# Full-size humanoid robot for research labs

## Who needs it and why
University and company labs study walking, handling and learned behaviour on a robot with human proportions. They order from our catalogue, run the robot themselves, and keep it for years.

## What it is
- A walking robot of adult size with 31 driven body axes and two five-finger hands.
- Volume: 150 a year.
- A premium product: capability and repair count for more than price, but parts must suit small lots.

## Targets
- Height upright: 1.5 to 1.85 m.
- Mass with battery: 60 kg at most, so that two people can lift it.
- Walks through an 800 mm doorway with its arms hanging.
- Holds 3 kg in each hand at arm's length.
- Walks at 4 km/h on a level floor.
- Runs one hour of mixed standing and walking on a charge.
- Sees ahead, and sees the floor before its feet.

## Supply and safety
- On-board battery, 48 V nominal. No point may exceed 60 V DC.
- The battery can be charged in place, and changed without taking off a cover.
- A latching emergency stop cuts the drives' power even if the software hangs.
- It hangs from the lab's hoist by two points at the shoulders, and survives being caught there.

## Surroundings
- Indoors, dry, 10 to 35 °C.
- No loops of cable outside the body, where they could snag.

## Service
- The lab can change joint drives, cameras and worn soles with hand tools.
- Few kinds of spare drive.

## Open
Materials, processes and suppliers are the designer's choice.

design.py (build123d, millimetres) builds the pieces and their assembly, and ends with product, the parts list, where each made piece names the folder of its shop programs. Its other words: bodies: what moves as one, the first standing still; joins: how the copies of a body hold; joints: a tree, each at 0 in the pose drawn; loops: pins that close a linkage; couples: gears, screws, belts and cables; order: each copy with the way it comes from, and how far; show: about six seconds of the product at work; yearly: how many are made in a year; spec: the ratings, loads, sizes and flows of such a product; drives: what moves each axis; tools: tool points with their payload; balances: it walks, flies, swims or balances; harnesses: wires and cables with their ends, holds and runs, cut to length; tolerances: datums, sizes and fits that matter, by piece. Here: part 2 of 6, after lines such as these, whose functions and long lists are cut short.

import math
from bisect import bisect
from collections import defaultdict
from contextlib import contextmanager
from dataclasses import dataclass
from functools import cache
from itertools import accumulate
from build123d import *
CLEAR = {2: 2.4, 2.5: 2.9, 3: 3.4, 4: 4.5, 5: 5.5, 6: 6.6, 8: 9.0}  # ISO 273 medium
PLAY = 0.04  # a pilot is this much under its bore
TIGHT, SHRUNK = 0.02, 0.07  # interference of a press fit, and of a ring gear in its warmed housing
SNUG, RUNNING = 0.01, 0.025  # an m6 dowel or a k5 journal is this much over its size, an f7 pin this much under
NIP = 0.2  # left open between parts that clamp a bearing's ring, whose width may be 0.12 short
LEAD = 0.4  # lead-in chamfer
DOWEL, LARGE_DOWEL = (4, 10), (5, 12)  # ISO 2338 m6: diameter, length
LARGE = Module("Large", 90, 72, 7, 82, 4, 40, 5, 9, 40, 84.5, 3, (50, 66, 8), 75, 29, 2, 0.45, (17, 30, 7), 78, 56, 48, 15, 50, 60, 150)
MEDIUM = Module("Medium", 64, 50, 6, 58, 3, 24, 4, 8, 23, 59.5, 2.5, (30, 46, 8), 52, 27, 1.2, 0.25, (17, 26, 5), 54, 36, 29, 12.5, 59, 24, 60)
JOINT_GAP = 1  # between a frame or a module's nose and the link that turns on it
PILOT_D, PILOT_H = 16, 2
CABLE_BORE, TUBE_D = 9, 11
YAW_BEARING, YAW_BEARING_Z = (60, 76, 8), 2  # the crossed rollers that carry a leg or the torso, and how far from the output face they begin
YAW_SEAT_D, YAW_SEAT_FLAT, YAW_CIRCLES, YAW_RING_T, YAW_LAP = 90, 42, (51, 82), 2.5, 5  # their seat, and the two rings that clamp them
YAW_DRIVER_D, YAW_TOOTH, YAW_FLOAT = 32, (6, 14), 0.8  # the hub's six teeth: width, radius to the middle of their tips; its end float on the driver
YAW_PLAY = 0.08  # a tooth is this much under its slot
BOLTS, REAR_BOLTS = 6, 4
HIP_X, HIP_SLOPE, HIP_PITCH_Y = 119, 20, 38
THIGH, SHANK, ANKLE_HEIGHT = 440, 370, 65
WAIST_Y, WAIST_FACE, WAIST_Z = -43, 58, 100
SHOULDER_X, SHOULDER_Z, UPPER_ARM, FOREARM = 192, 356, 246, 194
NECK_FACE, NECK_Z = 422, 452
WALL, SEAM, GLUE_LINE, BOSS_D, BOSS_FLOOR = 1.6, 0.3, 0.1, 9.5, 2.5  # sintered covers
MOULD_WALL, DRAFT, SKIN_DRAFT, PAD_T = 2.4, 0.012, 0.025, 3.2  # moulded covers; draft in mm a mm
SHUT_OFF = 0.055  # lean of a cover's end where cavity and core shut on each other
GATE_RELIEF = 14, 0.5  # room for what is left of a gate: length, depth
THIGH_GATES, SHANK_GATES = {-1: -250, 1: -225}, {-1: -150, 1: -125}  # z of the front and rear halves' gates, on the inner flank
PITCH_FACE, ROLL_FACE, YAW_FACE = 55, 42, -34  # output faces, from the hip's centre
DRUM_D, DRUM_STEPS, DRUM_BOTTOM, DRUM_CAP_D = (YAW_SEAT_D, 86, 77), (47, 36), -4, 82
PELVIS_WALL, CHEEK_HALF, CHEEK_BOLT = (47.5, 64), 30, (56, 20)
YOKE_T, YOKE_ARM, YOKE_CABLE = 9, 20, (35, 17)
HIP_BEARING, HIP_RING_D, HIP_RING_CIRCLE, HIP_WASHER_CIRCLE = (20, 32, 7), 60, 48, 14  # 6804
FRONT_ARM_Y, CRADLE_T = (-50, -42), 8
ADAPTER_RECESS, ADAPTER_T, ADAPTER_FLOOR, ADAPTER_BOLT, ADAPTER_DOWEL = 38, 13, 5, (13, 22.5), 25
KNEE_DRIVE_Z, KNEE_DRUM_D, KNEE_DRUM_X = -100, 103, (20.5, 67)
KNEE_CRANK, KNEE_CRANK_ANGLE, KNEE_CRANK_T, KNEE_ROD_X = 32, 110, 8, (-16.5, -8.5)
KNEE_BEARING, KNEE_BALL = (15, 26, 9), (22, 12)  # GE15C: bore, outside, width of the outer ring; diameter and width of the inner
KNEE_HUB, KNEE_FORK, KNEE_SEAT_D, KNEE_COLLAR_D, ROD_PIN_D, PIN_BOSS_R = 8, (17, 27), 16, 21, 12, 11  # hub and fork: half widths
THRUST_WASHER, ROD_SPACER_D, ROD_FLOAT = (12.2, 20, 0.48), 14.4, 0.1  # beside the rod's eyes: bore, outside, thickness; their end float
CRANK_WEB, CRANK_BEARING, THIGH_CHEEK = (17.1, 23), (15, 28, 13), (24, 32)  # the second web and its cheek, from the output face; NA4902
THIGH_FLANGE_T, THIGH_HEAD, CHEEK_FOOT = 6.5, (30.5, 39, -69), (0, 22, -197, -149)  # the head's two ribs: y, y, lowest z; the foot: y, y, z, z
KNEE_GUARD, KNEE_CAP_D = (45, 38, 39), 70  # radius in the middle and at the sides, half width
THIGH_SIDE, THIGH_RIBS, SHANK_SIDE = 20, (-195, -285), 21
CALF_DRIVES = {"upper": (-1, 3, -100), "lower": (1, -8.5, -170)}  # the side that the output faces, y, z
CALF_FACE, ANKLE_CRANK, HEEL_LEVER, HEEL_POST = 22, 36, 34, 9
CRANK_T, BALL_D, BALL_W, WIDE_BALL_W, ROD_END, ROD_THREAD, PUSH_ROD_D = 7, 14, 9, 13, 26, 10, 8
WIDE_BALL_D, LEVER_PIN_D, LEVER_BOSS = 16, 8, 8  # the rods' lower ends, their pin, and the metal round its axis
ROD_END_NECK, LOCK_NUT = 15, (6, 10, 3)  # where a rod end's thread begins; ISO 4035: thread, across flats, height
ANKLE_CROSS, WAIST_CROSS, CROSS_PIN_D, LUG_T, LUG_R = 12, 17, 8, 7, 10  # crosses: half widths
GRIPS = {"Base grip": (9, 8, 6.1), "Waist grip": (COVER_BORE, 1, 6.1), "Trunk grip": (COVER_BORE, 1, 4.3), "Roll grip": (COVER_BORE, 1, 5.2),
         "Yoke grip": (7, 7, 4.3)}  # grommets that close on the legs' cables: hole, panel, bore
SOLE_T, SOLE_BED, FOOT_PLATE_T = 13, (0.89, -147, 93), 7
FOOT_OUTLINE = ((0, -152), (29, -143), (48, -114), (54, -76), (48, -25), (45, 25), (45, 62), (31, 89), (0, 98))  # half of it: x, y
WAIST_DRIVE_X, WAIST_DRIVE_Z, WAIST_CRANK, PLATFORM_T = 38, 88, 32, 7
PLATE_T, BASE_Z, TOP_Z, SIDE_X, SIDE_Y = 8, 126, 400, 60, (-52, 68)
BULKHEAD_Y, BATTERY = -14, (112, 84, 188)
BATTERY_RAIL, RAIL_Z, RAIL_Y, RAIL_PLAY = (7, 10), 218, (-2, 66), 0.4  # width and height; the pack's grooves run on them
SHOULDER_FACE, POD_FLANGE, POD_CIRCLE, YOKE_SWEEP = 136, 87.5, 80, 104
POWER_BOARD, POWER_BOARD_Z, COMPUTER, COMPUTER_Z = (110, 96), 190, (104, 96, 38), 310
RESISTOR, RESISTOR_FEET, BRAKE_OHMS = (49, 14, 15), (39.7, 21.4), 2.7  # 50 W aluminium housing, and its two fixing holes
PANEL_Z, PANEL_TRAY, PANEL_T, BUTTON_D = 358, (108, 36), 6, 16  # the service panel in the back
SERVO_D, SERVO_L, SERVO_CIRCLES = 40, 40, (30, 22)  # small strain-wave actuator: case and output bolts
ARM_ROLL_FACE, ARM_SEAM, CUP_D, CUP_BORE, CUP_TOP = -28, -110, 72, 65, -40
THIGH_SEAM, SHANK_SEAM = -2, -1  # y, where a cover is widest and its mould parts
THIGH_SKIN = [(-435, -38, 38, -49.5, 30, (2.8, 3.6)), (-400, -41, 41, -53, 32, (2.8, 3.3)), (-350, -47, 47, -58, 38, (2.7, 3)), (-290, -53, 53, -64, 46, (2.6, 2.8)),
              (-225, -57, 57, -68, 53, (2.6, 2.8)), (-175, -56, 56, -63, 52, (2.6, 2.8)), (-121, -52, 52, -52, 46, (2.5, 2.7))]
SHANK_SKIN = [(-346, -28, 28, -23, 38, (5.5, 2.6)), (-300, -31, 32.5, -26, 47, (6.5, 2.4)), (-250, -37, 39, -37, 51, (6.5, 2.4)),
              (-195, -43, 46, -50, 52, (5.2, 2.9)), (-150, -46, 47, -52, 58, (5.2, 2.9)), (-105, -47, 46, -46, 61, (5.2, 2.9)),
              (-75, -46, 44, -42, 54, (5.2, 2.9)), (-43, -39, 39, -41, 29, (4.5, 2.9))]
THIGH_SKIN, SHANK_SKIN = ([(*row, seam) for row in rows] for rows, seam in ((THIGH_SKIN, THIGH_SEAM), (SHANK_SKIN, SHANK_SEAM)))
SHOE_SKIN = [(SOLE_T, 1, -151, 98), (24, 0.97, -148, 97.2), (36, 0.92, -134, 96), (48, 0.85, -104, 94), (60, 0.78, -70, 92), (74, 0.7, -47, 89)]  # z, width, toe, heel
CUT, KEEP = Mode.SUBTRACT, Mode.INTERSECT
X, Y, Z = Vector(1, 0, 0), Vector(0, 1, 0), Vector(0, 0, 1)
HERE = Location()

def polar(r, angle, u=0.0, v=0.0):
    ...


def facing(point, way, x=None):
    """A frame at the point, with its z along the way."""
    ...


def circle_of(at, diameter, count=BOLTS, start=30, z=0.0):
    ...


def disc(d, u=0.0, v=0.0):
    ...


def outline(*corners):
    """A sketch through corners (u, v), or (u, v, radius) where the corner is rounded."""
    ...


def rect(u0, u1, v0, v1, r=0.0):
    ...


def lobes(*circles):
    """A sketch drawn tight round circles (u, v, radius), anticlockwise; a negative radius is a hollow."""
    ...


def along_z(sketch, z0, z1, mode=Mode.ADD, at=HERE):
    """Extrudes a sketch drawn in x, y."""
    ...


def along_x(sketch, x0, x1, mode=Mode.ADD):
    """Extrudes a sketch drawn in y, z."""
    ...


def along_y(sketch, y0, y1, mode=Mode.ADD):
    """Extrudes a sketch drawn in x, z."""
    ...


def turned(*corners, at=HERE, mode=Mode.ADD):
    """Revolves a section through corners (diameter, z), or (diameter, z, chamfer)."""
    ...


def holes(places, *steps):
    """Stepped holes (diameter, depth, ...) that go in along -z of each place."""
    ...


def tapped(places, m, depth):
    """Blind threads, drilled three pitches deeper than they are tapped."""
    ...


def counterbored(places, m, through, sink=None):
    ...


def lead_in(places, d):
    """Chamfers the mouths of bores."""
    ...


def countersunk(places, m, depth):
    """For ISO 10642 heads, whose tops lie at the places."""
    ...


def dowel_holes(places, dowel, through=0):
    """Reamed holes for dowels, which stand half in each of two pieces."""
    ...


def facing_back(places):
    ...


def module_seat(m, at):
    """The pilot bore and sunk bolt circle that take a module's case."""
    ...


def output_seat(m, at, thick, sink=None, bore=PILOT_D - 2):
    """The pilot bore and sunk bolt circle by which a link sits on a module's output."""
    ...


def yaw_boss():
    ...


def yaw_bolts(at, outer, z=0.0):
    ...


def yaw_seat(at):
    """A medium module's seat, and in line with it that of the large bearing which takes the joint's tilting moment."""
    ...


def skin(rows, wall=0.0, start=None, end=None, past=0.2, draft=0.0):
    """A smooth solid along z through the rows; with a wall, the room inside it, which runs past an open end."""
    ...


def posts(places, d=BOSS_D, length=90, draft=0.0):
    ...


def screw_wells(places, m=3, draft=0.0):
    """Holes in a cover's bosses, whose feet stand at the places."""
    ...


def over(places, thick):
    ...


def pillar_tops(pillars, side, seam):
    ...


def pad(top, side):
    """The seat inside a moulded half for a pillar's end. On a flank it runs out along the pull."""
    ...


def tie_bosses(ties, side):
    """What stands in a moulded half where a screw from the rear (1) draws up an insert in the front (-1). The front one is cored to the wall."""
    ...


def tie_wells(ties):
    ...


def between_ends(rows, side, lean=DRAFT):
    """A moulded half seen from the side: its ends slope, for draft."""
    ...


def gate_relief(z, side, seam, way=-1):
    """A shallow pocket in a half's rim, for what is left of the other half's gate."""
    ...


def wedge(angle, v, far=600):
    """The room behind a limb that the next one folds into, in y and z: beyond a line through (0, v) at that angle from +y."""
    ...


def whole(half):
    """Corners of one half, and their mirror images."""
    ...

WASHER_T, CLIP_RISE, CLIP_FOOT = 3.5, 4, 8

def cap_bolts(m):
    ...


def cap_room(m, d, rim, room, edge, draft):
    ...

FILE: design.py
def module_cap(m, d, rim, room=10.5, edge=5, draft=0.0):
    """A cap over a module's plugs: d across, with its rim at that z."""
    end = m.z("back") - room - 2
    with BuildPart() as cap:
        turned((0, end), (d - 2 * draft * (rim - end), end), (d, rim), (0, rim))
        fillet(cap.edges().sort_by(Axis.Z)[0], edge)
        add(cap_room(m, d, rim, room, edge, draft), mode=CUT)
        screw_wells(cap_bolts(m), m.rear_m, draft)
    return cap.part


def make_pillar(length):
    with BuildPart() as pillar:
        with BuildSketch():
            RegularPolygon(2.75, 6, major_radius=False)
        extrude(amount=length)
        turned((0, -5), (3, -5, 0.3), (3, 0), (0, 0))
        holes([Pos(0, 0, length)], 3, 6)
    return pillar.part


def make_washer(d, m):
    with BuildPart() as washer:
        turned((CLEAR[m], 0), (d, 0, 0.2), (d, WASHER_T, LEAD), (2.24 * m, WASHER_T), (CLEAR[m], WASHER_T - (2.24 * m - CLEAR[m]) / 2))
    return washer.part


def make_cable_clip(d):
    with BuildPart() as clip:
        along_x(lobes((0, CLIP_RISE, 3.4), (0, 3.5, 3.4)), -3.5, 3.5)
        along_z(lobes((0, 2, 4), (0, CLIP_FOOT, 4)), 0, 1.5)
        along_x(disc(d, 0, CLIP_RISE), -4, 4, CUT)
        holes([Pos(0, CLIP_FOOT, 1.5)], CLEAR[3], 1.5)
    return clip.part


# ================================================================ pelvis
WAIST_DRIVE = Pos(0, WAIST_Y, WAIST_FACE) * Rot(0, 0, 180)
YOKE = Rot(0, 90 + HIP_SLOPE, 0) * Pos(0, 0, -PITCH_FACE)  # z along the hip's pitch axis, from its output face
YOKE_PITCH = Pos(0, HIP_PITCH_Y, 0) * Rot(0, 0, -90)
YOKE_ROLL = facing((0, ROLL_FACE, PITCH_FACE), -Y)
PITCH_DRIVE = Pos(HIP_X, 0, 0) * YOKE * YOKE_PITCH
CHEEK_BOLTS = [Pos(side * CHEEK_BOLT[0], row * CHEEK_BOLT[1]) for side in (-1, 1) for row in (-1, 0, 1)]
CHEEK_DOWELS = [Pos(side * CHEEK_BOLT[0], row * CHEEK_BOLT[1] / 2, LARGE.seat) for side in (-1, 1) for row in (-1, 1)]
TIE_Y = HIP_PITCH_Y + PELVIS_WALL[1]
PELVIS_COVER_BOLTS = [facing((x, TIE_Y, z), Y) for x in (-22, 22) for z in (14, 52)]


def pelvis_wall(side):
    """The front (-1) or rear (1) wall between the two sloping cheeks."""
    low, high = sorted(((PITCH_DRIVE * Pos(0, v, LARGE.seat)).position for v in (-CHEEK_HALF, CHEEK_HALF)), key=lambda p: p.Z)
    rise = math.tan(math.radians(HIP_SLOPE))
    corners = whole([(6, low.Z + (low.X - 6) * rise, 12), (low.X, low.Z), (high.X, high.Z), (36, high.Z + (high.X - 36) * rise, 12)])
    along_y(outline(*corners), *(HIP_PITCH_Y + side * y for y in PELVIS_WALL))
    own = lambda places: both_sides([at for at in (PITCH_DRIVE * place for place in places) if (at.position.Y - HIP_PITCH_Y) * side > 0])
    tapped(own(over(CHEEK_BOLTS, LARGE.seat)), 4, 10)
    holes(own(CHEEK_DOWELS), DOWEL[0], DOWEL[1] / 2 + 1)


def make_pelvis():
    rim = WAIST_FACE + YAW_BEARING_Z + YAW_BEARING[2] - NIP
    with BuildPart() as pelvis:
        for d, low, top in zip(DRUM_D, (*DRUM_STEPS, DRUM_BOTTOM), (rim, *DRUM_STEPS)):
            flare = whole([(d / 2, WAIST_Y), (DRUM_D[0] / 2, HIP_PITCH_Y - PELVIS_WALL[1] - 4), (DRUM_D[0] / 2, 0)])
            along_z(disc(d, 0, WAIST_Y) + outline(*flare), low, top)
        pelvis_wall(-1)
        along_z(rect(-50, 50, HIP_PITCH_Y - PELVIS_WALL[0], 10), -20, rim, CUT)
        along_z(Pos(0, WAIST_Y) * yaw_boss(), WAIST_FACE - 4, rim)
        split(bisect_by=Plane.XY.offset(rim), keep=Keep.BOTTOM)
        along_z(disc(CUP_BORE + 1, 0, WAIST_Y), -20, WAIST_FACE + MEDIUM.seat, CUT)
        along_y(rect(-13, 13, -30, WAIST_FACE + MEDIUM.seat, 3.2), WAIST_Y, 0, CUT)  # the leg cables leave here
        yaw_seat(WAIST_DRIVE)
    return pelvis.part


def make_pelvis_cheek():
    with BuildPart() as cheek:
        with BuildSketch(Plane.XY.offset(LARGE.seat)) as shape:
            Circle(LARGE.ring_r)
            RectangleRounded(2 * PELVIS_WALL[1], 2 * CHEEK_HALF, 4)
            fillet([v for v in shape.vertices() if abs(v.X) < LARGE.ring_r], 9)
        extrude(amount=LARGE.plate)
        module_seat(LARGE, HERE)
        counterbored([bolt * Pos(0, 0, -JOINT_GAP) for bolt in CHEEK_BOLTS], 4, LARGE.plate)
        dowel_holes(over(CHEEK_DOWELS, LARGE.plate), DOWEL, LARGE.plate)
    return cheek.part


def make_pelvis_tie():
    with BuildPart() as tie:
        pelvis_wall(1)
        along_y(rect(-36, 36, 26, 44, 8.5), TIE_Y - 18, TIE_Y - 4, CUT)
        tapped(PELVIS_COVER_BOLTS, 3, 7)
    return tie.part


def make_pelvis_cover():
    """Slides over the two pitch modules from behind."""
    with BuildPart() as cover:
        for mode, wall in ((Mode.ADD, 0), (CUT, BOSS_FLOOR)):
            back, half = wall - PELVIS_WALL[1] - BOSS_FLOOR, LARGE.ring_r - wall
            sleeve = along_z(outline((30, -half), (30, half), (back, half, 14 - wall), (back, -half, 14 - wall)), LARGE.seat - 90, LARGE.seat - SEAM, Mode.PRIVATE, PITCH_DRIVE)
            sleeve &= along_z(rect(0, 99, 0, 120), -40, 83 - wall, Mode.PRIVATE)
            add([sleeve, sleeve.mirror(Plane.YZ)], mode=mode)
        holes([bolt * Pos(0, 0, BOSS_FLOOR) for bolt in PELVIS_COVER_BOLTS], CLEAR[3], BOSS_FLOOR)
    return cover.part


def make_waist_cap():
    floor = DRUM_BOTTOM - WAIST_FACE - SEAM
    with BuildPart() as cap:
        turned((0, floor - 5), (DRUM_CAP_D, floor - 5, 1), (DRUM_CAP_D, floor, 0.5), (CUP_BORE, floor), (CUP_BORE, floor - 3), (0, floor - 3))
        add([post & along_z(disc(CUP_BORE), floor - 3, 0, Mode.PRIVATE) for post in posts(cap_bolts(MEDIUM), 8, MEDIUM.z("back") - floor + 3)])
        for angle in (40, 60, 120, 140):  # vents
            along_z(Rot(0, 0, angle) * rect(30, DRUM_CAP_D, -4, 4), floor - 2.5, floor, CUT)
        screw_wells(cap_bolts(MEDIUM), MEDIUM.rear_m)
    return cap.part


# ================================================================ hip
CRADLE_ROLL = facing((0, ROLL_FACE, 0), -Y)
YAW_DRIVE = facing((0, 0, YAW_FACE), -Z)
FRONT_ARM_BOLTS, FRONT_ARM_DOWELS = ([facing((side * x, FRONT_ARM_Y[1], YOKE_T / 2), -Y) for side in (-1, 1)] for x in (6.5, 15.5))
HIP_RING = facing((0, FRONT_ARM_Y[0], PITCH_FACE), -Y)
CRADLE_NOSE = facing((0, FRONT_ARM_Y[0], 0), -Y)
THIGH_TOP = YAW_FACE - ADAPTER_T
ADAPTER_DOWELS = [Pos(0, side * ADAPTER_DOWEL, ADAPTER_T) for side in (-1, 1)]  # these and the bolts: from the output face
ADAPTER_BOLTS = [Pos(a * ADAPTER_BOLT[0], b * ADAPTER_BOLT[1], ADAPTER_T) for a in (-1, 1) for b in (-1, 1)]


def yoke_web(grow=0.0):
    x, z = YOKE_CABLE
    return lobes((0, PITCH_FACE, LARGE.ring_r + grow), (-x, z, 7 + grow), (-24, 9, 4 + grow), (24, 9, 4 + grow), (x, z, 7 + grow))


def make_hip_yoke():
    """Sits on the pitch module's output, holds the roll module, and reaches forward to the front bearing."""
    ring = ROLL_FACE + JOINT_GAP, ROLL_FACE - LARGE.seat
    with BuildPart() as yoke:
        along_z(outline(*whole([(YOKE_ARM, FRONT_ARM_Y[1]), (YOKE_ARM, -15, 30), (30, 15, 20), (30, HIP_PITCH_Y + 27, 14)])), 0, YOKE_T)
        along_y(outline(*whole([(30, 0), (30, YOKE_T), (43, YOKE_T, 9), (LARGE.ring_r, PITCH_FACE)])), *ring)
        along_y(disc(2 * LARGE.ring_r, 0, PITCH_FACE), *ring)
        output_seat(LARGE, YOKE_PITCH, YOKE_T, bore=CABLE_BORE)
        module_seat(LARGE, YOKE_ROLL)
        holes([facing((side * YOKE_CABLE[0], ring[1], YOKE_CABLE[1]), Y) for side in (-1, 1)], *GRIPS["Yoke grip"][:2])
        tapped(FRONT_ARM_BOLTS, 4, 9)
        dowel_holes(FRONT_ARM_DOWELS, LARGE_DOWEL)
    return yoke.part


def make_hip_front_arm():
    """Two dowels set its bearing in line with the roll module's, and take the moment at its foot."""
    _, seat_d, width = HIP_BEARING
    with BuildPart() as arm:
        along_y(lobes((0, PITCH_FACE, HIP_RING_D / 2), (3 - YOKE_ARM, 2.6, 3), (YOKE_ARM - 3, 2.6, 3)), *FRONT_ARM_Y)
        holes([HIP_RING], seat_d, width, seat_d - 3, width + 1)
        lead_in([HIP_RING], seat_d)
        holes(circle_of(HIP_RING, HIP_RING_CIRCLE), 2.5, width + 1)
        counterbored([bolt * Pos(0, 0, width + 1) for bolt in FRONT_ARM_BOLTS], 4, width + 1)
        dowel_holes(facing_back(FRONT_ARM_DOWELS), LARGE_DOWEL, width + 1)
    return arm.part


def make_hip_bearing_ring():
    with BuildPart() as ring:
        turned((29, 0), (HIP_RING_D - 4, 0, 0.2), (HIP_RING_D - 4, 3, 0.8), (37, 3), (37, 6, 1), (29, 6, 1))
        holes(circle_of(HERE, HIP_RING_CIRCLE, z=3), CLEAR[2.5], 3)
    return ring.part


def make_hip_washer():
    with BuildPart() as washer:
        turned((0, 0), (HIP_BEARING[0] + 3, 0, 0.2), (HIP_BEARING[0] + 3, WASHER_T, LEAD), (0, WASHER_T))
        holes(circle_of(HERE, HIP_WASHER_CIRCLE, z=WASHER_T), CLEAR[2.5], WASHER_T)
    return washer.part


def make_hip_cradle():
    """Turns between the roll module and the front bearing, and holds the yaw module upright."""
    rim, inner = YAW_FACE - YAW_BEARING_Z - YAW_BEARING[2] + NIP, ROLL_FACE - CRADLE_T
    with BuildPart() as cradle:
        along_z(yaw_boss(), rim, YAW_FACE - MEDIUM.seat)
        split(bisect_by=Plane((0, FRONT_ARM_Y[1] + JOINT_GAP, 0), z_dir=Y))  # clear of the front arm's eye
        along_y(disc(54) + rect(-27, 27, rim, 0), inner, ROLL_FACE)
        along_y(disc(23) + rect(-11.5, 11.5, rim, 0), 1 - ROLL_FACE, -inner)
        along_y(disc(HIP_BEARING[0] + 2.6), FRONT_ARM_Y[0] + HIP_BEARING[2], 1 - ROLL_FACE)
        along_y(disc(HIP_BEARING[0]), FRONT_ARM_Y[0], 1 - ROLL_FACE)
        output_seat(LARGE, CRADLE_ROLL, CRADLE_T, bore=PILOT_D)
        yaw_seat(YAW_DRIVE)
        along_y(lobes((0, 0, 4), (*polar(20, 60), 4)), inner, ROLL_FACE, CUT)  # cable way
        along_y(disc(10, 0, -LARGE.out_circle / 2), 1 - ROLL_FACE, -inner, CUT)  # for the driver
        tapped(circle_of(CRADLE_NOSE, HIP_WASHER_CIRCLE), 2.5, 6)
    return cradle.part


def yaw_teeth(wide, tip):
    """Six teeth that point inward, between the output's screws."""
    return [Rot(0, 0, 60 * k) * lobes((tip, 0, wide / 2), (ADAPTER_RECESS, 0, wide / 2)) for k in range(BOLTS)]


def make_yaw_driver():
    """Bolted to a yaw module's output. The hub's teeth slide in its greased slots, so it passes torque and no thrust."""
    wide, tip = YAW_TOOTH
    with BuildPart() as driver:
        along_z(disc(YAW_DRIVER_D) - yaw_teeth(wide, tip - 0.3), 0, ADAPTER_FLOOR)
        output_seat(MEDIUM, HERE, ADAPTER_FLOOR, sink=0, bore=PILOT_D)
    return driver.part


def make_thigh_adapter():
    """The hub in a yaw bearing; the waist has one too. That bearing alone locates it."""
    (bore, _, width), foot, spigot = YAW_BEARING, YAW_FLOAT, YAW_CIRCLES[0] - 9 - PLAY
    with BuildPart() as adapter:
        turned((PILOT_D, foot), (spigot, foot, 0.2), (spigot, YAW_BEARING_Z + NIP), (bore + SNUG, YAW_BEARING_Z + NIP, LEAD), (bore + SNUG, YAW_BEARING_Z + width),
               (bore + YAW_LAP, YAW_BEARING_Z + width, 0.2), (bore + YAW_LAP, ADAPTER_T, LEAD), (ADAPTER_RECESS, ADAPTER_T, LEAD), (ADAPTER_RECESS, ADAPTER_FLOOR),
               (PILOT_D, ADAPTER_FLOOR))
        with BuildSketch() as opening:
            RegularPolygon(YAW_DRIVER_D / 2 + 1.5, BOLTS, major_radius=False)
            add(yaw_teeth(YAW_TOOTH[0] - YAW_PLAY, YAW_TOOTH[1]), mode=CUT)
            fillet([v for v in opening.vertices() if math.hypot(v.X, v.Y) > YAW_DRIVER_D / 2], 1.6)
        extrude(amount=ADAPTER_FLOOR, mode=CUT)
        holes(ADAPTER_BOLTS, 5, ADAPTER_T)
        holes(yaw_bolts(HERE, False, ADAPTER_T), 3, ADAPTER_T)
        dowel_holes(ADAPTER_DOWELS, DOWEL, ADAPTER_T)
    return adapter.part


def make_yaw_ring(outer):
    """Clamps the inner or the outer ring of a yaw bearing."""
    inside, outside = (YAW_BEARING[1] - YAW_LAP, yaw_boss()) if outer else (YAW_CIRCLES[0] - 9, disc(YAW_BEARING[0] + YAW_LAP))
    with BuildPart() as ring:
        along_z(outside - disc(inside), 0, YAW_RING_T)
        countersunk(yaw_bolts(HERE, outer, YAW_RING_T), 3, YAW_RING_T)
    return ring.part


ROLL_COVER_Y = ROLL_FACE - LARGE.seat + SEAM + GATE_RELIEF[1], ROLL_FACE - LARGE.z("back") + 13  # the rim stands off the yoke for what is left of its gate
ROLL_COVER_BOLTS = [YOKE_ROLL * bolt for bolt in cap_bolts(LARGE)]


def roll_cover_form(wall):
    front, back = ROLL_COVER_Y
    return loft([Plane.XZ.offset(-y) * yoke_web(-wall - DRAFT * (y - front)) for y in (front, back - wall)], ruled=True, mode=Mode.PRIVATE)


def roll_cover_room():
    notch = outline((0, -5), (HIP_PITCH_Y + 28, -5), (HIP_PITCH_Y + 28, YOKE_T + SEAM), (0, YOKE_T + 3))
    return roll_cover_form(2) - posts(ROLL_COVER_BOLTS, draft=DRAFT) + along_x(notch, -45, 45, Mode.PRIVATE)


def make_hip_roll_cover():
    back = ROLL_COVER_Y[1]
    with BuildPart() as cover:
        add(roll_cover_form(0))
        fillet(cover.edges().group_by(Axis.Y)[-1], 2.5)
        add(roll_cover_room(), mode=CUT)
        screw_wells(ROLL_COVER_BOLTS, draft=DRAFT)
        for k in range(-2, 3):  # vents
            along_y(rect(8 * k - 1.5, 8 * k + 1.5, PITCH_FACE + 18, PITCH_FACE + 36, 1.4), back - 2, back, CUT)
    return cover.part


def make_hip_yaw_cap():
    with BuildPart() as cap:
        add(module_cap(MEDIUM, 68, MEDIUM.z("back") + 5, edge=6))
        along_y(rect(-21, 21, MEDIUM.z("back") - 10, 0), -40, -26, CUT)
    return cap.part


# ================================================================ thigh and knee
KNEE_DRIVE = facing((0, 0, KNEE_DRIVE_Z), -X, -Y)
KNEE_LEVER = polar(KNEE_CRANK, KNEE_CRANK_ANGLE)
THIGH_PILLARS = [(facing((THIGH_SIDE, THIGH_SEAM + y, z), X), length) for y in (-15, 15) for z, length in zip(THIGH_RIBS, (32, 29))]
THIGH_TIES = [facing((x, THIGH_SEAM + SEAM / 2, z), Y) for x, z in ((-46, -180), (-43, -288))]
THIGH_CLIPS = [facing((THIGH_SIDE, -2, -240), X, -Z), facing((THIGH_SIDE, 4, -362), X, Z)]
DRUM_PILLARS = [(facing((-THIGH_CHEEK[1], 0, KNEE_DRIVE_Z + z), -X), 29) for z in (-30, 30)]
HEAD_SCREWS, HEAD_DOWELS = ([facing((-THIGH_CHEEK[0], y, z), -X) for y in (-half, half)] for half, z in ((33.5, -54.5), (34.5, -64)))
FOOT_SCREWS, FOOT_DOWELS = ([facing((-THIGH_CHEEK[0], sum(CHEEK_FOOT[:2]) / 2, z), -X) for z in heights] for heights in ((-156, -190), (-167, -179)))
FLANGE_DOWELS = [YAW_DRIVE * dowel for dowel in facing_back(ADAPTER_DOWELS)]
CRANK_DOWEL = Pos(0, 0, KNEE_CRANK_T)
CRANK_BOLTS = [Pos(*polar(LARGE.out_circle / 2, angle), KNEE_CRANK_T) for angle in (150, 210, 270)]
KNEE_BALL_X = KNEE_FORK[1] - KNEE_BEARING[2] / 2


def clip_bolt(place):
    return place * Pos(0, CLIP_FOOT, 0)


def make_thigh_frame():
    """Its head is ribbed across, and makes a box with the cheek: the two take the leg's sideways moment as push and pull."""
    flange, ring, (near, far, low) = THIGH_TOP - THIGH_FLANGE_T, (JOINT_GAP, -LARGE.seat), THIGH_HEAD
    head = outline(*whole([(far, THIGH_TOP), (far, low), (near, low), (near, flange, 3.2)])) - disc(2 * LARGE.ring_r - 6, 0, KNEE_DRIVE_Z)
    with BuildPart() as frame:
        along_x(lobes((0, KNEE_DRIVE_Z, LARGE.ring_r), (-67, -178, -40), (0, -THIGH, 17), (65, -178, -40)), -KNEE_HUB, THIGH_SIDE)
        along_x(disc(2 * LARGE.ring_r + 0.2, 0, KNEE_DRIVE_Z), -KNEE_HUB, ring[0], CUT)
        along_x(disc(2 * LARGE.ring_r + 0.2, 0, KNEE_DRIVE_Z), ring[1], THIGH_SIDE, CUT)
        along_x(rect(-60, 60, KNEE_DRIVE_Z - 43, 0), -KNEE_HUB, ring[0], CUT)
        along_x(rect(-60, 60, KNEE_DRIVE_Z - 43, 0), ring[1], THIGH_SIDE, CUT)
        along_x(rect(-40, 40, -THIGH - 20, -THIGH + 68), KNEE_HUB, THIGH_SIDE, CUT)
        along_x(outline(*whole([(far, flange), (far, low), (41, KNEE_DRIVE_Z + 24)])), *ring)
        along_x(head, -THIGH_CHEEK[0], THIGH_SIDE)
        for side in (-1, 1):  # relieved where it swings under the hip's yoke
            along_x(outline((side * 30, THIGH_TOP), (side * far, THIGH_TOP), (side * far, THIGH_TOP - 2.5)), -THIGH_CHEEK[0], THIGH_SIDE, CUT)
        along_x(lobes((KNEE_LEVER[0], KNEE_LEVER[1] - THIGH, ROD_SPACER_D / 2 + 0.5), (-30, KNEE_LEVER[1] - THIGH - 8, 11)), -KNEE_HUB, KNEE_HUB, CUT)  # for the rod's pin
        along_x(rect(-60, 60, 14 - THIGH, KNEE_DRIVE_Z), -KNEE_HUB, 0.5 - KNEE_HUB, CUT)  # 1 clear of the rod
        along_x(rect(*CHEEK_FOOT, 6), -THIGH_CHEEK[0], 0)  # the cheek's lower seat, faced in one pass with the head's
        along_x(rect(-6, 6, flange, THIGH_TOP), ring[1], THIGH_SIDE, CUT)  # cable way
        for top, bottom, front, back in ((-154, -187, -22, -2), (-203, -233, -20, 18), (-247, -277, -18, 16), (-293, -354, -15, 14)):
            along_x(rect(front, back, bottom, top, 8.5), 4 - KNEE_HUB, THIGH_SIDE, CUT)
        module_seat(LARGE, KNEE_DRIVE)
        holes([facing((KNEE_HUB, 0, -THIGH), X)], KNEE_SEAT_D, 2 * KNEE_HUB)
        lead_in([facing((KNEE_HUB, 0, -THIGH), X)], KNEE_SEAT_D)
        holes([YAW_DRIVE * bolt for bolt in facing_back(ADAPTER_BOLTS)], CLEAR[5], THIGH_FLANGE_T)
        dowel_holes(FLANGE_DOWELS, DOWEL, THIGH_FLANGE_T)
        tapped(HEAD_SCREWS + FOOT_SCREWS, 5, 14)
        dowel_holes(HEAD_DOWELS + FOOT_DOWELS, LARGE_DOWEL)
        tapped([foot for foot, _ in THIGH_PILLARS] + [clip_bolt(clip) for clip in THIGH_CLIPS], 3, 7)
    return frame.part


def make_thigh_cheek():
    """Bridges the crank from the thigh's head to its beam, and holds the crank's second bearing."""
    (inner, outer), (_, seat_d, width), (_, far, low), (front, back, toe, heel) = THIGH_CHEEK, CRANK_BEARING, THIGH_HEAD, CHEEK_FOOT
    top, boss = THIGH_TOP - 1.5, KNEE_DRIVE * Pos(0, 0, inner + 1 + width)
    with BuildPart() as cheek:
        along_x(outline((-far, top, 5), (-far, low, 6), (-back, KNEE_DRIVE_Z, 40), (front, heel, 40), (front, toe, 6), (back, toe, 6), (back, KNEE_DRIVE_Z, 40),
                        (far, low, 6), (far, top, 5)), -outer, -inner)
        along_z(disc(seat_d + 9), outer, inner + 1 + width, at=KNEE_DRIVE)
        holes([boss], seat_d - TIGHT, width, seat_d - 3, width + 1)
        lead_in([boss], seat_d - TIGHT)
        counterbored(over(HEAD_SCREWS + FOOT_SCREWS, outer - inner), 5, outer - inner, 3.5)
        dowel_holes(facing_back(HEAD_DOWELS + FOOT_DOWELS), LARGE_DOWEL, outer - inner)
        holes([foot for foot, _ in DRUM_PILLARS], 3, outer - inner)
    return cheek.part


def make_knee_crank():
    """Drilled alike on both sides of its arm, so that it serves either leg."""
    with BuildPart() as crank:
        along_z(lobes((0, 0, 26), (0, KNEE_CRANK, PIN_BOSS_R)), 0, KNEE_CRANK_T)
        output_seat(LARGE, Rot(0, 0, 90), KNEE_CRANK_T, bore=LARGE_DOWEL[0])
        holes([Pos(0, KNEE_CRANK, KNEE_CRANK_T)], ROD_PIN_D, KNEE_CRANK_T - 1, ROD_PIN_D - 4, KNEE_CRANK_T)
        holes(both_sides(CRANK_BOLTS[:2]) + CRANK_BOLTS[2:], 5, KNEE_CRANK_T)
    return crank.part


def make_crank_web():
    """The crank's second web and journal. Its block stands on the first web, on the side that the rod never sweeps."""
    (inner, outer), (journal, _, width) = CRANK_WEB, CRANK_BEARING
    block, shoulder = [(*tuple(bolt.position)[:2], 6) for bolt in CRANK_BOLTS], THIGH_CHEEK[0] + 1
    with BuildPart() as web:
        along_z(lobes((0, 0, 3.8), *block), KNEE_CRANK_T, inner)
        along_z(lobes((0, KNEE_CRANK, PIN_BOSS_R), *block, (0, 0, 14)), inner, outer)
        along_z(disc(journal + 4), outer, shoulder)
        along_z(disc(journal + SNUG), shoulder, shoulder + width)
        holes([facing((0, KNEE_CRANK, inner), -Z)], ROD_PIN_D, outer - inner - 1, ROD_PIN_D - 4, outer - inner)
        holes(facing_back([CRANK_DOWEL]), LARGE_DOWEL[0], 8)
        counterbored(over(CRANK_BOLTS, outer - KNEE_CRANK_T), 5, outer - KNEE_CRANK_T, 7.5)
    return web.part


def make_knee_rod():
    """Bowed forward, to pass the knee's pin when the leg folds."""
    length, thick = THIGH + KNEE_DRIVE_Z, KNEE_ROD_X[1] - KNEE_ROD_X[0]
    with BuildPart() as rod:
        along_x(lobes((0, 0, 10), (-5, 45 - length, 7), (0, -length, 10), (21.5, 27 - length, -20), (35, -45, -30)), -thick / 2, thick / 2)
        holes([facing((thick / 2, 0, z), X) for z in (0, -length)], ROD_PIN_D + 2, thick)
    return rod.part


def make_knee_crank_pin():
    """Borne in both webs, and shut in between the floors of their bores."""
    d, ends = ROD_PIN_D - RUNNING, (1.1, CRANK_WEB[1] - 1.1)
    with BuildPart() as pin:
        turned((0, ends[0]), (d, ends[0], LEAD), (d, ends[1], LEAD), (0, ends[1]))
    return pin.part


def make_knee_rod_pin():
    """Goes through both cheeks of the shank's fork; a screw and washer draw its head home."""
    d, length = ROD_PIN_D - RUNNING, 2 * KNEE_FORK[1]
    with BuildPart() as pin:
        turned((0, -length), (d, -length, 0.6), (d, 0), (ROD_PIN_D + 4, 0), (ROD_PIN_D + 4, 2.5, LEAD), (0, 2.5))
        tapped([facing(-Z * length, -Z)], 5, 10)
    return pin.part


def make_rod_spacer():
    """Fills the shank's fork beside the rod's lower eye, and is its second thrust face."""
    bore, length = ROD_PIN_D + 0.1, KNEE_FORK[0] - KNEE_ROD_X[1] - ROD_FLOAT
    with BuildPart() as spacer:
        turned((bore, 0, 0.1), (ROD_SPACER_D, 0, 0.1), (ROD_SPACER_D, length, 0.1), (bore, length, 0.1))
    return spacer.part


def make_knee_pin():
    """Pressed into the thigh up to its collar. Its seat there is larger than the journal that goes ahead."""
    half, journal, seat, collar = KNEE_FORK[1] - NIP, KNEE_BEARING[0] + SNUG, KNEE_SEAT_D + 0.03, KNEE_BALL_X - KNEE_BALL[1] / 2
    with BuildPart() as pin:
        turned((0, -half), (journal, -half, 0.6), (journal, -KNEE_HUB), (seat, 1.5 - KNEE_HUB), (seat, KNEE_HUB), (KNEE_COLLAR_D, KNEE_HUB, 0.2),
               (KNEE_COLLAR_D, collar, LEAD), (journal, collar), (journal, half, 0.6), (0, half))
        tapped([facing(Z * side * half, Z * side) for side in (-1, 1)], 5, 10)
    return pin.part


def make_knee_washer():
    """Its spigot enters the bearing's inner ring, and stops short of the pin."""
    spigot = KNEE_BALL_X + KNEE_BALL[1] / 2 - KNEE_FORK[1]
    with BuildPart() as washer:
        add(make_washer(19, 5))
        along_z(disc(20) - disc(KNEE_BEARING[0] - 0.1), 0, spigot, CUT)
    return washer.part


def make_knee_spacer():
    with BuildPart() as spacer:
        length = KNEE_BALL_X - KNEE_BALL[1] / 2 - KNEE_HUB
        turned((KNEE_BEARING[0] + 0.1, 0, 0.3), (19, 0, 0.2), (19, length, 0.2), (KNEE_BEARING[0] + 0.1, length, 0.3))
    return spacer.part


def drum_face(z, way):
    """The sunk ring in a drum's end."""
    turned((70, z), (74, z), (74, z + way * 0.7), (70, z + way * 0.7), mode=CUT)


OUTER_DRUM = LARGE, KNEE_DRUM_D, LARGE.seat - SEAM, KNEE_DRUM_X[1] + LARGE.z("back") - 2, 7, DRAFT
DRUM_FEET = [KNEE_DRIVE.inverse() * foot * Pos(0, 0, length) for foot, length in DRUM_PILLARS]


def outer_drum_room():
    """With a notch for the frame's flange, and one for the cable that goes on down the thigh."""
    flange = outline(*whole([(THIGH_HEAD[1] + 1.6, 0), (THIGH_HEAD[1] + 0.8, -KNEE_DRUM_X[0], 1.6)]))
    cable = outline(*whole([(24, 0), (22, -48, 5)]))
    return cap_room(*OUTER_DRUM) + along_y(flange, -60, 60, Mode.PRIVATE) + along_y(cable, -60, -40, Mode.PRIVATE)


def make_outer_knee_drum():
    with BuildPart() as drum:
        add(module_cap(*OUTER_DRUM))
        add(outer_drum_room(), mode=CUT)
        drum_face(-KNEE_DRUM_X[1], 1)
    return drum.part


def inner_drum_form(wall, edge):
    (rim, end), d = KNEE_DRUM_X, KNEE_DRUM_D - 2 * wall
    with BuildPart() as form:
        turned((0, rim), (d, rim), (d - 2 * DRAFT * (end - rim), end - wall), (0, end - wall))
        fillet(form.edges().sort_by(Axis.Z)[-1], edge)
    return form.part


def inner_drum_room():
    """With notches for the thigh cheek's head and foot."""
    notch = lambda half: outline(*whole([(half + 1.6, KNEE_DRUM_X[0] - 1), (half + 1, THIGH_CHEEK[1] + 0.6, 2)]))
    notches = [along_y(notch(half), 0, y, Mode.PRIVATE) for half, y in ((THIGH_HEAD[1], 60), (CHEEK_FOOT[1], -60))]
    return inner_drum_form(2, 5) - posts(DRUM_FEET, 8.6, draft=DRAFT) + notches


def make_inner_knee_drum():
    end = KNEE_DRUM_X[1]
    with BuildPart() as drum:
        add(inner_drum_form(0, 7))
        add(inner_drum_room(), mode=CUT)
        screw_wells(DRUM_FEET, draft=DRAFT)
        drum_face(end, -1)
    return drum.part


def knee_barrel(grow=0.0):
    middle, edge, half = (size + grow for size in KNEE_GUARD)
    with BuildSketch() as section:
        with BuildLine():
            ThreePointArc((-half, edge), (0, middle), (half, edge))
            Polyline((half, edge), (half, 0), (-half, 0), (-half, edge))
        make_face()
    return revolve(section.sketch, Axis.X, mode=Mode.PRIVATE)


def drum_bay(side):
    """In the rear half, the bay's floor runs out to the seam on a tangent that leans for the mould's shut-off."""
    r, lean = KNEE_DRUM_D / 2 + 1, math.degrees(math.atan(SHUT_OFF))
    y, z = polar(r, lean - 90, 0, KNEE_DRIVE_Z)
    run_out = outline((THIGH_SEAM, z - (y - THIGH_SEAM) * SHUT_OFF), (y, z), (y, KNEE_DRIVE_Z), (THIGH_SEAM, KNEE_DRIVE_Z))
    bay = disc(2 * r, 0, KNEE_DRIVE_Z)
    return bay + run_out if side > 0 else bay

def thigh_room(side):
    """What the core forms: the hollow, and the bays for the drums and the knee."""
    with BuildPart() as room:
        add(skin(THIGH_SKIN, MOULD_WALL, draft=SKIN_DRAFT))
        add([pad(top, side) for top in pillar_tops(THIGH_PILLARS, side, THIGH_SEAM)] + tie_bosses(THIGH_TIES, side), mode=CUT)
        along_x(drum_bay(side), -65, 65)
        along_x(disc(2 * KNEE_GUARD[1] + 6, THIGH_SEAM, -THIGH), -65, 65)
        add(Pos(0, THIGH_SEAM / 2, -THIGH) * knee_barrel(1.6))
        add(gate_relief(THIGH_GATES[-side], side, THIGH_SEAM))
    return room.part


@cache
def thigh_half(side):
    hock = outline((0, -THIGH), (90, -THIGH), (90, -302), (30, -304, 8), (29, -342, 40))  # the calf folds into it
    with BuildPart() as half:
        add(skin(THIGH_SKIN, draft=SKIN_DRAFT))
        along_x(between_ends(THIGH_SKIN, side) - hock, -70, 70, KEEP)
        add(thigh_room(side), mode=CUT)
        tie_wells(THIGH_TIES)
    return half.part


def make_thigh_cover(side):
    with BuildPart() as cover:
        add(thigh_half(side))
        countersunk(over(pillar_tops(THIGH_PILLARS, side, THIGH_SEAM), PAD_T), 3, PAD_T + 1)
    return cover.part


# ================================================================ shank
CALF = {name: facing((side * CALF_FACE, y, z), X * side, Y * -side) for name, (side, y, z) in CALF_DRIVES.items()}
SHANK_PILLARS = [(facing((side * SHANK_SIDE, y, z), X * side), length) for side, y, z, length in ((1, -9, -60, 17), (1, -8, -290, 8), (1, 7, -60, 17), (-1, -8, -290, 7))]
SHANK_PILLARS += [(facing((0, 14, -250), Y), 33)]
SHANK_TIES = [facing((-37.5, SHANK_SEAM + SEAM / 2, -57), Y)]
GUARD_BOLTS = [facing((side * KNEE_FORK[1], y, -24), X * side) for side in (-1, 1) for y in (-11, 8)]
CAP_SOCKET = 28, 6  # bore and length of the sleeve that a knee cap snaps into
SHANK_CLIP = facing((17, -20, -53), -Y, Z)


def bush_seats(half, axis):
    """Where a fork's two flanged bushes sit, each facing the cross."""
    return [facing(axis * side * (half + 1), axis * -side) for side in (-1, 1)]


def make_shank_frame():
    (_, y1, z1), (_, y2, z2) = CALF_DRIVES.values()
    inner, outer = KNEE_FORK
    with BuildPart() as frame:
        along_x(outline((21, 21, 20.9), (-20, 21, 19.9), (-20, -64, 9), (y1 - 37, z1 + 18, 25), (y2 - 38, z2 - 16, 35), (-20, -222, 40), (-LUG_R, -SHANK - LUG_R, 9.5),
                        (LUG_R, -SHANK - LUG_R, 9.5), (14, -335, 40), (14, -220, 40), (y2 + 36, z2 - 17, 30), (y1 + 38, z1 + 18, 32), (14, -56, 20), (15, -30, 30), (21, -12, 20)), -outer, outer)
        along_x(lobes((0, 0, 19), (*KNEE_LEVER, PIN_BOSS_R)), -outer, outer)
        for side in (-1, 1):
            along_x(rect(-60, 60, -SHANK - 20, -50), side * SHANK_SIDE, side * outer, CUT)
            for top, low, half in ((-241, -281, 9.5), (-299, -335, 7)):
                along_x(rect(-half - 1.5, half - 1.5, low, top, 6), side * 3, side * SHANK_SIDE, CUT)
            holes([facing(X * side * outer, X * side)], KNEE_BEARING[1] - TIGHT, KNEE_BEARING[2], KNEE_BEARING[1] - 3, outer)
            lead_in([facing(X * side * outer, X * side)], KNEE_BEARING[1] - TIGHT)
        along_y(rect(-inner, inner, -42, 60, 9), -60, 60, CUT)
        along_y(rect(-ANKLE_CROSS - 1, ANKLE_CROSS + 1, -SHANK - 30, -SHANK + 30, 9), -60, 60, CUT)
        for at in CALF.values():
            along_z(disc(CUP_BORE), -60, MEDIUM.seat, CUT, at)
            module_seat(MEDIUM, at)
        holes([facing((-outer, *KNEE_LEVER), -X)], ROD_PIN_D, 2 * outer)
        holes([Pos(0, 0, -SHANK) * seat for seat in bush_seats(ANKLE_CROSS, X)], CROSS_PIN_D + 2, 9)
        holes(GUARD_BOLTS, 3, outer - inner)
        tapped([foot for foot, _ in SHANK_PILLARS] + [clip_bolt(SHANK_CLIP)], 3, 7)
    return frame.part


def make_knee_guard():
    """Wraps the shank's fork from the front; the thigh cover's tip rides over it. Its lower edge follows the front shank cover's."""
    half, low, inner = KNEE_GUARD[2], SHANK_SKIN[-1][0] - 2 + SEAM, KNEE_FORK[1] + WASHER_T + 0.5
    neck = [(low - 3, *SHANK_SKIN[-1][1:]), (-25, -38, 38, -41.5, 30, (4.5, 3), SHANK_SEAM), (-6, -37.5, 37.5, -42, 30, (4.5, 3), SHANK_SEAM)]
    with BuildPart() as guard:
        add(knee_barrel())
        split(bisect_by=Plane.XY.offset(low + 2))
        add(skin(neck))
        add([room & along_x(disc(140), WALL + 2 - half, half - WALL - 2, Mode.PRIVATE) for room in (knee_barrel(-WALL), skin(neck, WALL))], mode=CUT)
        along_x(outline((-60, low - 60 * SHUT_OFF), (SHANK_SEAM, low), (60, low), (60, low - 9), (-60, low - 9)), -60, 60, CUT)
        add(posts(GUARD_BOLTS, BOSS_D, half - KNEE_FORK[1] - 3))
        along_x(outline((0, 0), polar(70, 156), (0, 70)), -20, 20, CUT)
        along_x(outline((0, 0), polar(70, 124), (70, 70), (70, -70), (0, -70)), -inner, inner, CUT)
        add(along_x(wedge(-63, 0), -half, half, Mode.PRIVATE) - knee_barrel(0.2), mode=CUT)
        add(posts([facing(way * inner, way) for way in (X, -X)], CAP_SOCKET[0] + 2 * WALL, CAP_SOCKET[1]))
        holes([facing(way * half, way) for way in (X, -X)], KNEE_CAP_D + 0.4, 2, CAP_SOCKET[0], 2 + CAP_SOCKET[1])
        screw_wells(GUARD_BOLTS)
    return guard.part


def make_knee_cap():
    """It prises off for the screws beneath: three fingers, with ramps both ways, snap into the guard."""
    d, neck = CAP_SOCKET[0] - 0.2, -CAP_SOCKET[1]
    with BuildPart() as cap:
        turned((d - 2, 0), (d, 0), (d, neck), (d + 1.5, neck - 0.5), (d + 1.5, neck - 1), (d - 0.4, neck - 3), (d - 2, neck - 3))
        with BuildSketch(Plane.XY.offset(neck - 3)):
            with PolarLocations(d / 2, 3):
                Rectangle(6, 6)
        extrude(amount=3 - neck, mode=KEEP)
        turned((0, 0), (KNEE_CAP_D, 0), (KNEE_CAP_D, 3, 1), (0, 3))
    return cap.part


def shank_room(side):
    pads = [pad(top, side) for top in pillar_tops(SHANK_PILLARS, side, SHANK_SEAM)]
    return skin(SHANK_SKIN, MOULD_WALL, draft=SKIN_DRAFT) - (pads + tie_bosses(SHANK_TIES, side)) + gate_relief(SHANK_GATES[-side], side, SHANK_SEAM)


def shank_flank(side):
    """A half seen from the side."""
    heel = outline((12, -350), (90, -350), (90, -244), (22, -305, 25))  # the rods come out here
    return between_ends(SHANK_SKIN, side, SHUT_OFF) - wedge(-63, 0) - heel


def shank_core(side):
    """The core ends with the cover's edges, so that the mould's parting follows them."""
    return shank_room(side) & along_x(shank_flank(side), -100, 100, Mode.PRIVATE)


@cache
def shank_half(side):
    with BuildPart() as half:
        add(skin(SHANK_SKIN, draft=SKIN_DRAFT))
        along_x(shank_flank(side), -70, 70, KEEP)
        add(shank_room(side), mode=CUT)
        tie_wells(SHANK_TIES)
        extrude(Plane.XZ.offset(5) * rect(-18.5, 18.5, -370, -327.5, 12), 35, taper=-2, mode=CUT)
    return half.part


def make_shank_cover(side):
    with BuildPart() as cover:
        add(shank_half(side))
        countersunk(over(pillar_tops(SHANK_PILLARS, side, SHANK_SEAM), PAD_T), 3, PAD_T + 1)
    return cover.part


# ================================================================ cranks, rods and crosses of ankle and waist
def make_crank(radius):
    with BuildPart() as crank:
        along_z(lobes((0, 0, 19), (0, radius, 7)), 0, CRANK_T)
        output_seat(MEDIUM, HERE, CRANK_T, sink=4)
        holes([Pos(0, radius, CRANK_T)], 6, CRANK_T)
    return crank.part


def make_push_rod(centres):
    """Hexagon bar, which a spanner holds while the two lock nuts are tightened."""
    with BuildPart() as rod:
        with BuildSketch(Plane.XY.offset(ROD_END)):
            RegularPolygon(PUSH_ROD_D / 2, 6, major_radius=False)
        extrude(amount=centres - 2 * ROD_END)
        tapped([facing(Z * ROD_END, -Z), Pos(0, 0, centres - ROD_END)], 6, ROD_THREAD + 2)
    return rod.part


def make_rod_end(ball_d):
    with BuildPart() as end:
        along_x(disc(ball_d + 4), -2.3, 2.3)
        turned((0, ball_d / 2), (4.5, ball_d / 2), (4.5, 11), (6, ROD_END_NECK), (6, ROD_END + ROD_THREAD, 0.5), (0, ROD_END + ROD_THREAD))
        Sphere(ball_d / 2 + 0.04, rotation=(0, 90, 0), mode=CUT)
    return end.part


def make_rod_end_ball(ball_d, bore, width):
    with BuildPart() as ball:
        Sphere(ball_d / 2)
        Cylinder(bore / 2 + 1.15, width)
        along_z(disc(2 * ball_d) - disc(bore), -width / 2, width / 2, KEEP)
    return ball.part


def make_lever_pin(post):
    """Goes through the post and both rod ends, and carries them on its plain shank. The screws in its ends only keep them on."""
    d, half = LEVER_PIN_D - RUNNING, post + WIDE_BALL_W - NIP
    with BuildPart() as pin:
        turned((0, -half), (d, -half, LEAD), (d, half, LEAD), (0, half))
        tapped([facing(Z * side * half, Z * side) for side in (-1, 1)], 4, 8)
    return pin.part


def make_cross(half, cable=0, relief=0.0):
    """The ankle's cross has one pin right through; the waist's is hollow for the leg cables."""
    with BuildPart() as cross:
        along_z(rect(relief - half, half - relief, -half, half, 4), -7, 7)
        if cable:
            along_z(disc(cable), -7, 7, CUT)
        holes([facing(way * half, way) for way in (X, Y)], CROSS_PIN_D - SNUG, 2 * half)
    return cross.part


def make_flanged_bush():
    bore, outside = CROSS_PIN_D + PLAY, CROSS_PIN_D + 2 + TIGHT
    with BuildPart() as bush:
        turned((bore, -LUG_T + 0.5), (outside, -LUG_T + 0.5, 0.3), (outside, 0), (15, 0), (15, 0.95), (bore, 0.95))
    return bush.part


def roll_fork(half, floor, lever, post):
    """Two lugs for a cross's fore-and-aft pins; the rear one grows into a post for the two rod ends, and is bored through so that pin and bush come out."""
    near, far = half + 1, half + 1 + LUG_T
    along_y(disc(2 * HEEL_POST) + rect(-HEEL_POST, HEEL_POST, floor, 0), -far, -near)
    along_x(outline((near, floor), (lever + LEVER_BOSS, floor), (lever + LEVER_BOSS, LEVER_BOSS, 7), (near, LEVER_BOSS)), -post, post)
    holes(bush_seats(half, Y), CROSS_PIN_D + 2, LUG_T + 1)
    holes([facing((0, lever + LEVER_BOSS, 0), Y)], CROSS_PIN_D + 2, lever + LEVER_BOSS - far)
    holes([facing((post, lever, 0), X)], LEVER_PIN_D, 2 * post)


# ================================================================ foot: the plate about the ankle, sole and shoe about the floor under it
def footprint(width=1.0, toe=FOOT_OUTLINE[0][1], heel=FOOT_OUTLINE[-1][1]):
    y0, y1 = FOOT_OUTLINE[0][1], FOOT_OUTLINE[-1][1]
    points = [(x * width, toe + (y - y0) * (heel - toe) / (y1 - y0)) for x, y in whole(FOOT_OUTLINE)]
    return Face(Wire([Edge.make_spline([Vector(p) for p in points[8:] + points[:8]], periodic=True, parameters=list(range(len(points) + 1)))]))


def make_foot_plate():
    floor = SOLE_T - ANKLE_HEIGHT
    top = floor + FOOT_PLATE_T
    with BuildPart() as plate:
        along_z(lobes((0, 52, 34), (-12, -84, 33), (0, -111, 30), (12, -84, 33)), floor, top)
        along_x(outline((-115, top), (HEEL_LEVER + LEVER_BOSS, top), (HEEL_LEVER + LEVER_BOSS, -22), (-24, -22)), -HEEL_POST, HEEL_POST)
        roll_fork(ANKLE_CROSS, -22, HEEL_LEVER, HEEL_POST)
    return plate.part


def heel_step(grow=0.0):
    return outline((-8 - grow, SOLE_T - 1), (110, SOLE_T - 1), (110, 34 + grow), (30 - grow, 30 + grow, 30))


def make_sole():
    """Its rim rises round the heel."""
    with BuildPart() as sole:
        along_z(footprint(), SOLE_T - 1, 40)
        along_z(footprint(*SOLE_BED), SOLE_T - 1, 40, CUT)
        along_x(heel_step(), -60, 60, KEEP)
        along_z(footprint(1.01, -153, 98.5), 0, SOLE_T)
        along_x(outline((-25, 0), (-3, 5, 30), (22, 5, 3), (25, 0)), -60, 60, CUT)  # arch
        for y in range(-130, 80, 20):  # tread
            along_z(rect(-26, 26, y - 2, y + 2, 1.9), 0, 3, CUT)
    return sole.part


def shoe_room():
    with BuildPart() as room:
        loft([Pos(0, 0, z - 1.5 * (z < 70)) * footprint(width - 0.05, toe + 2.5 + 3 * (z > 30), heel - MOULD_WALL) for z, width, toe, heel in SHOE_SKIN])
        along_x(heel_step(SEAM), -60, 60)
    return room.part


def make_shoe():
    with BuildPart() as shoe:
        loft([Pos(0, 0, z) * footprint(width, toe, heel) for z, width, toe, heel in SHOE_SKIN])
        add(shoe_room(), mode=CUT)
        along_x(outline((-50, 78), (-26, 56, 25), (45, 54, 40), (100, 72), (100, 78)), -60, 60, CUT)
    return shoe.part


# ================================================================ waist and torso frame
WAIST_SEAT = facing((WAIST_DRIVE_X, 0, WAIST_DRIVE_Z), -X)  # from the cross
WAIST_HUB = Pos(0, 0, WAIST_FACE - WAIST_Z) * Rot(0, 0, 90)
WAIST_POST = WAIST_DRIVE_X - CRANK_T - (BALL_W + WIDE_BALL_W) / 2
CHEEK_X = WAIST_DRIVE_X + JOINT_GAP
BASE_TOP, SIDE_MIDDLE, SHELF_TOP = BASE_Z + PLATE_T, SIDE_X + PLATE_T / 2, NECK_FACE - SERVO_L
WAIST_BOLTS = [Pos(CHEEK_X + 3, y, BASE_Z) for y in (-27, 27)]
WAIST_DOWELS = [Pos(CHEEK_X + 3, y, BASE_Z) for y in (-17, 17)]
FOOT_BOLTS = [facing((SIDE_MIDDLE, y, BASE_TOP), -Z) for y in (8, 28, 48)]
TOP_BOLTS = [Pos(SIDE_MIDDLE, y, TOP_Z) for y in (-32, 32)]
SHELF_BOLTS = [facing((SIDE_X, y, SHELF_TOP - PLATE_T / 2), X) for y in (-14, 14)]
BULKHEAD_BOLTS = [facing((SIDE_X, BULKHEAD_Y + PLATE_T / 2, z), X) for z in (141, 227, 300)]
RIB_BOLTS = [facing((SIDE_X + PLATE_T, 38, z), X) for z in (165, 205)]
BATTERY_BOLTS = [facing((SIDE_MIDDLE, SIDE_Y[1], z), Y) for z in (165, 290)]
RAIL_BOLTS = [facing((SIDE_X, y, RAIL_Z), -X) for y in (12, 48)]
BACK_BOLTS = [facing((SIDE_MIDDLE, SIDE_Y[1], z), Y) for z in (141, 330)]
SHOULDER_DRIVE = facing((SHOULDER_FACE, 0, SHOULDER_Z), X)
POD_BOLTS = circle_of(facing((SIDE_X + PLATE_T, 0, SHOULDER_Z), X), POD_CIRCLE, start=0)
SERVICE_SEAT = facing((0, SIDE_Y[1], PANEL_Z), Y)
SERVICE_BOLTS = [facing((SIDE_MIDDLE, SIDE_Y[1], PANEL_Z + z), Y) for z in (-14, 6)]
FAN_SEAT = facing((0, SIDE_Y[1], PANEL_Z), -Y)
POWER_SEAT, SOCKET_SEAT = (SERVICE_SEAT * Pos(x, 0, PANEL_T) for x in (-37, 37))
BOARD_SEAT, COMPUTER_SEAT = facing((0, BULKHEAD_Y, POWER_BOARD_Z), -Y), facing((0, BULKHEAD_Y, COMPUTER_Z), -Y)
DOCK_SEAT = facing((0, BULKHEAD_Y, 250), -Y)
RESISTOR_SEAT = facing((SIDE_X + PLATE_T, 30, 243), X)
RESISTOR_BOLTS = [Pos(side * RESISTOR_FEET[0] / 2, side * RESISTOR_FEET[1] / 2) for side in (-1, 1)]
COMB_BOLTS = [Pos(x, -12, SHELF_TOP) for x in (-29, 29)]
COMB_Y, COMB_Z, COMB_PITCH = -24.7, 394, 16  # where the head's three leads are tied
LEG_FEED = Pos(0, -56, BASE_Z)
SKIRT_BOLTS = [facing((x, 38, BASE_Z), -Z) for x in (-55, 55)]
COLLAR_BOLTS = [Pos(x, 22, TOP_Z + PLATE_T) for x in (-88, 88)]
PANEL_X = 115
PANEL_BOLTS = [facing((PANEL_X, y, TOP_Z + PLATE_T / 2), X) for y in (-20, 20)]
STOP_SEAT = facing((0, 68, 407), (0, 1, 0.6))


def corners_of(at, wide, high):
    return [at * Pos(a * wide / 2, b * high / 2) for a in (-1, 1) for b in (-1, 1)]


def both_sides(places):
    return [Link("", place, side).place for side in (1, -1) for place in places]


def sockets(places):
    for place in places:
        along_z(rect(-5, 5, -2.3, 2.3, 0.5), -5, 0, CUT, place)


def fan_bolts(at, fan):
    return corners_of(at, fan[1], fan[1])


def servo_bolts(at, output=False):
    return circle_of(at, SERVO_CIRCLES[output], 4, 45)


BOARD_BOLTS = corners_of(HERE, POWER_BOARD[0] - 10, POWER_BOARD[1] - 10)
COMPUTER_BOLTS = corners_of(HERE, COMPUTER[0] + 8, COMPUTER[1] - 16)
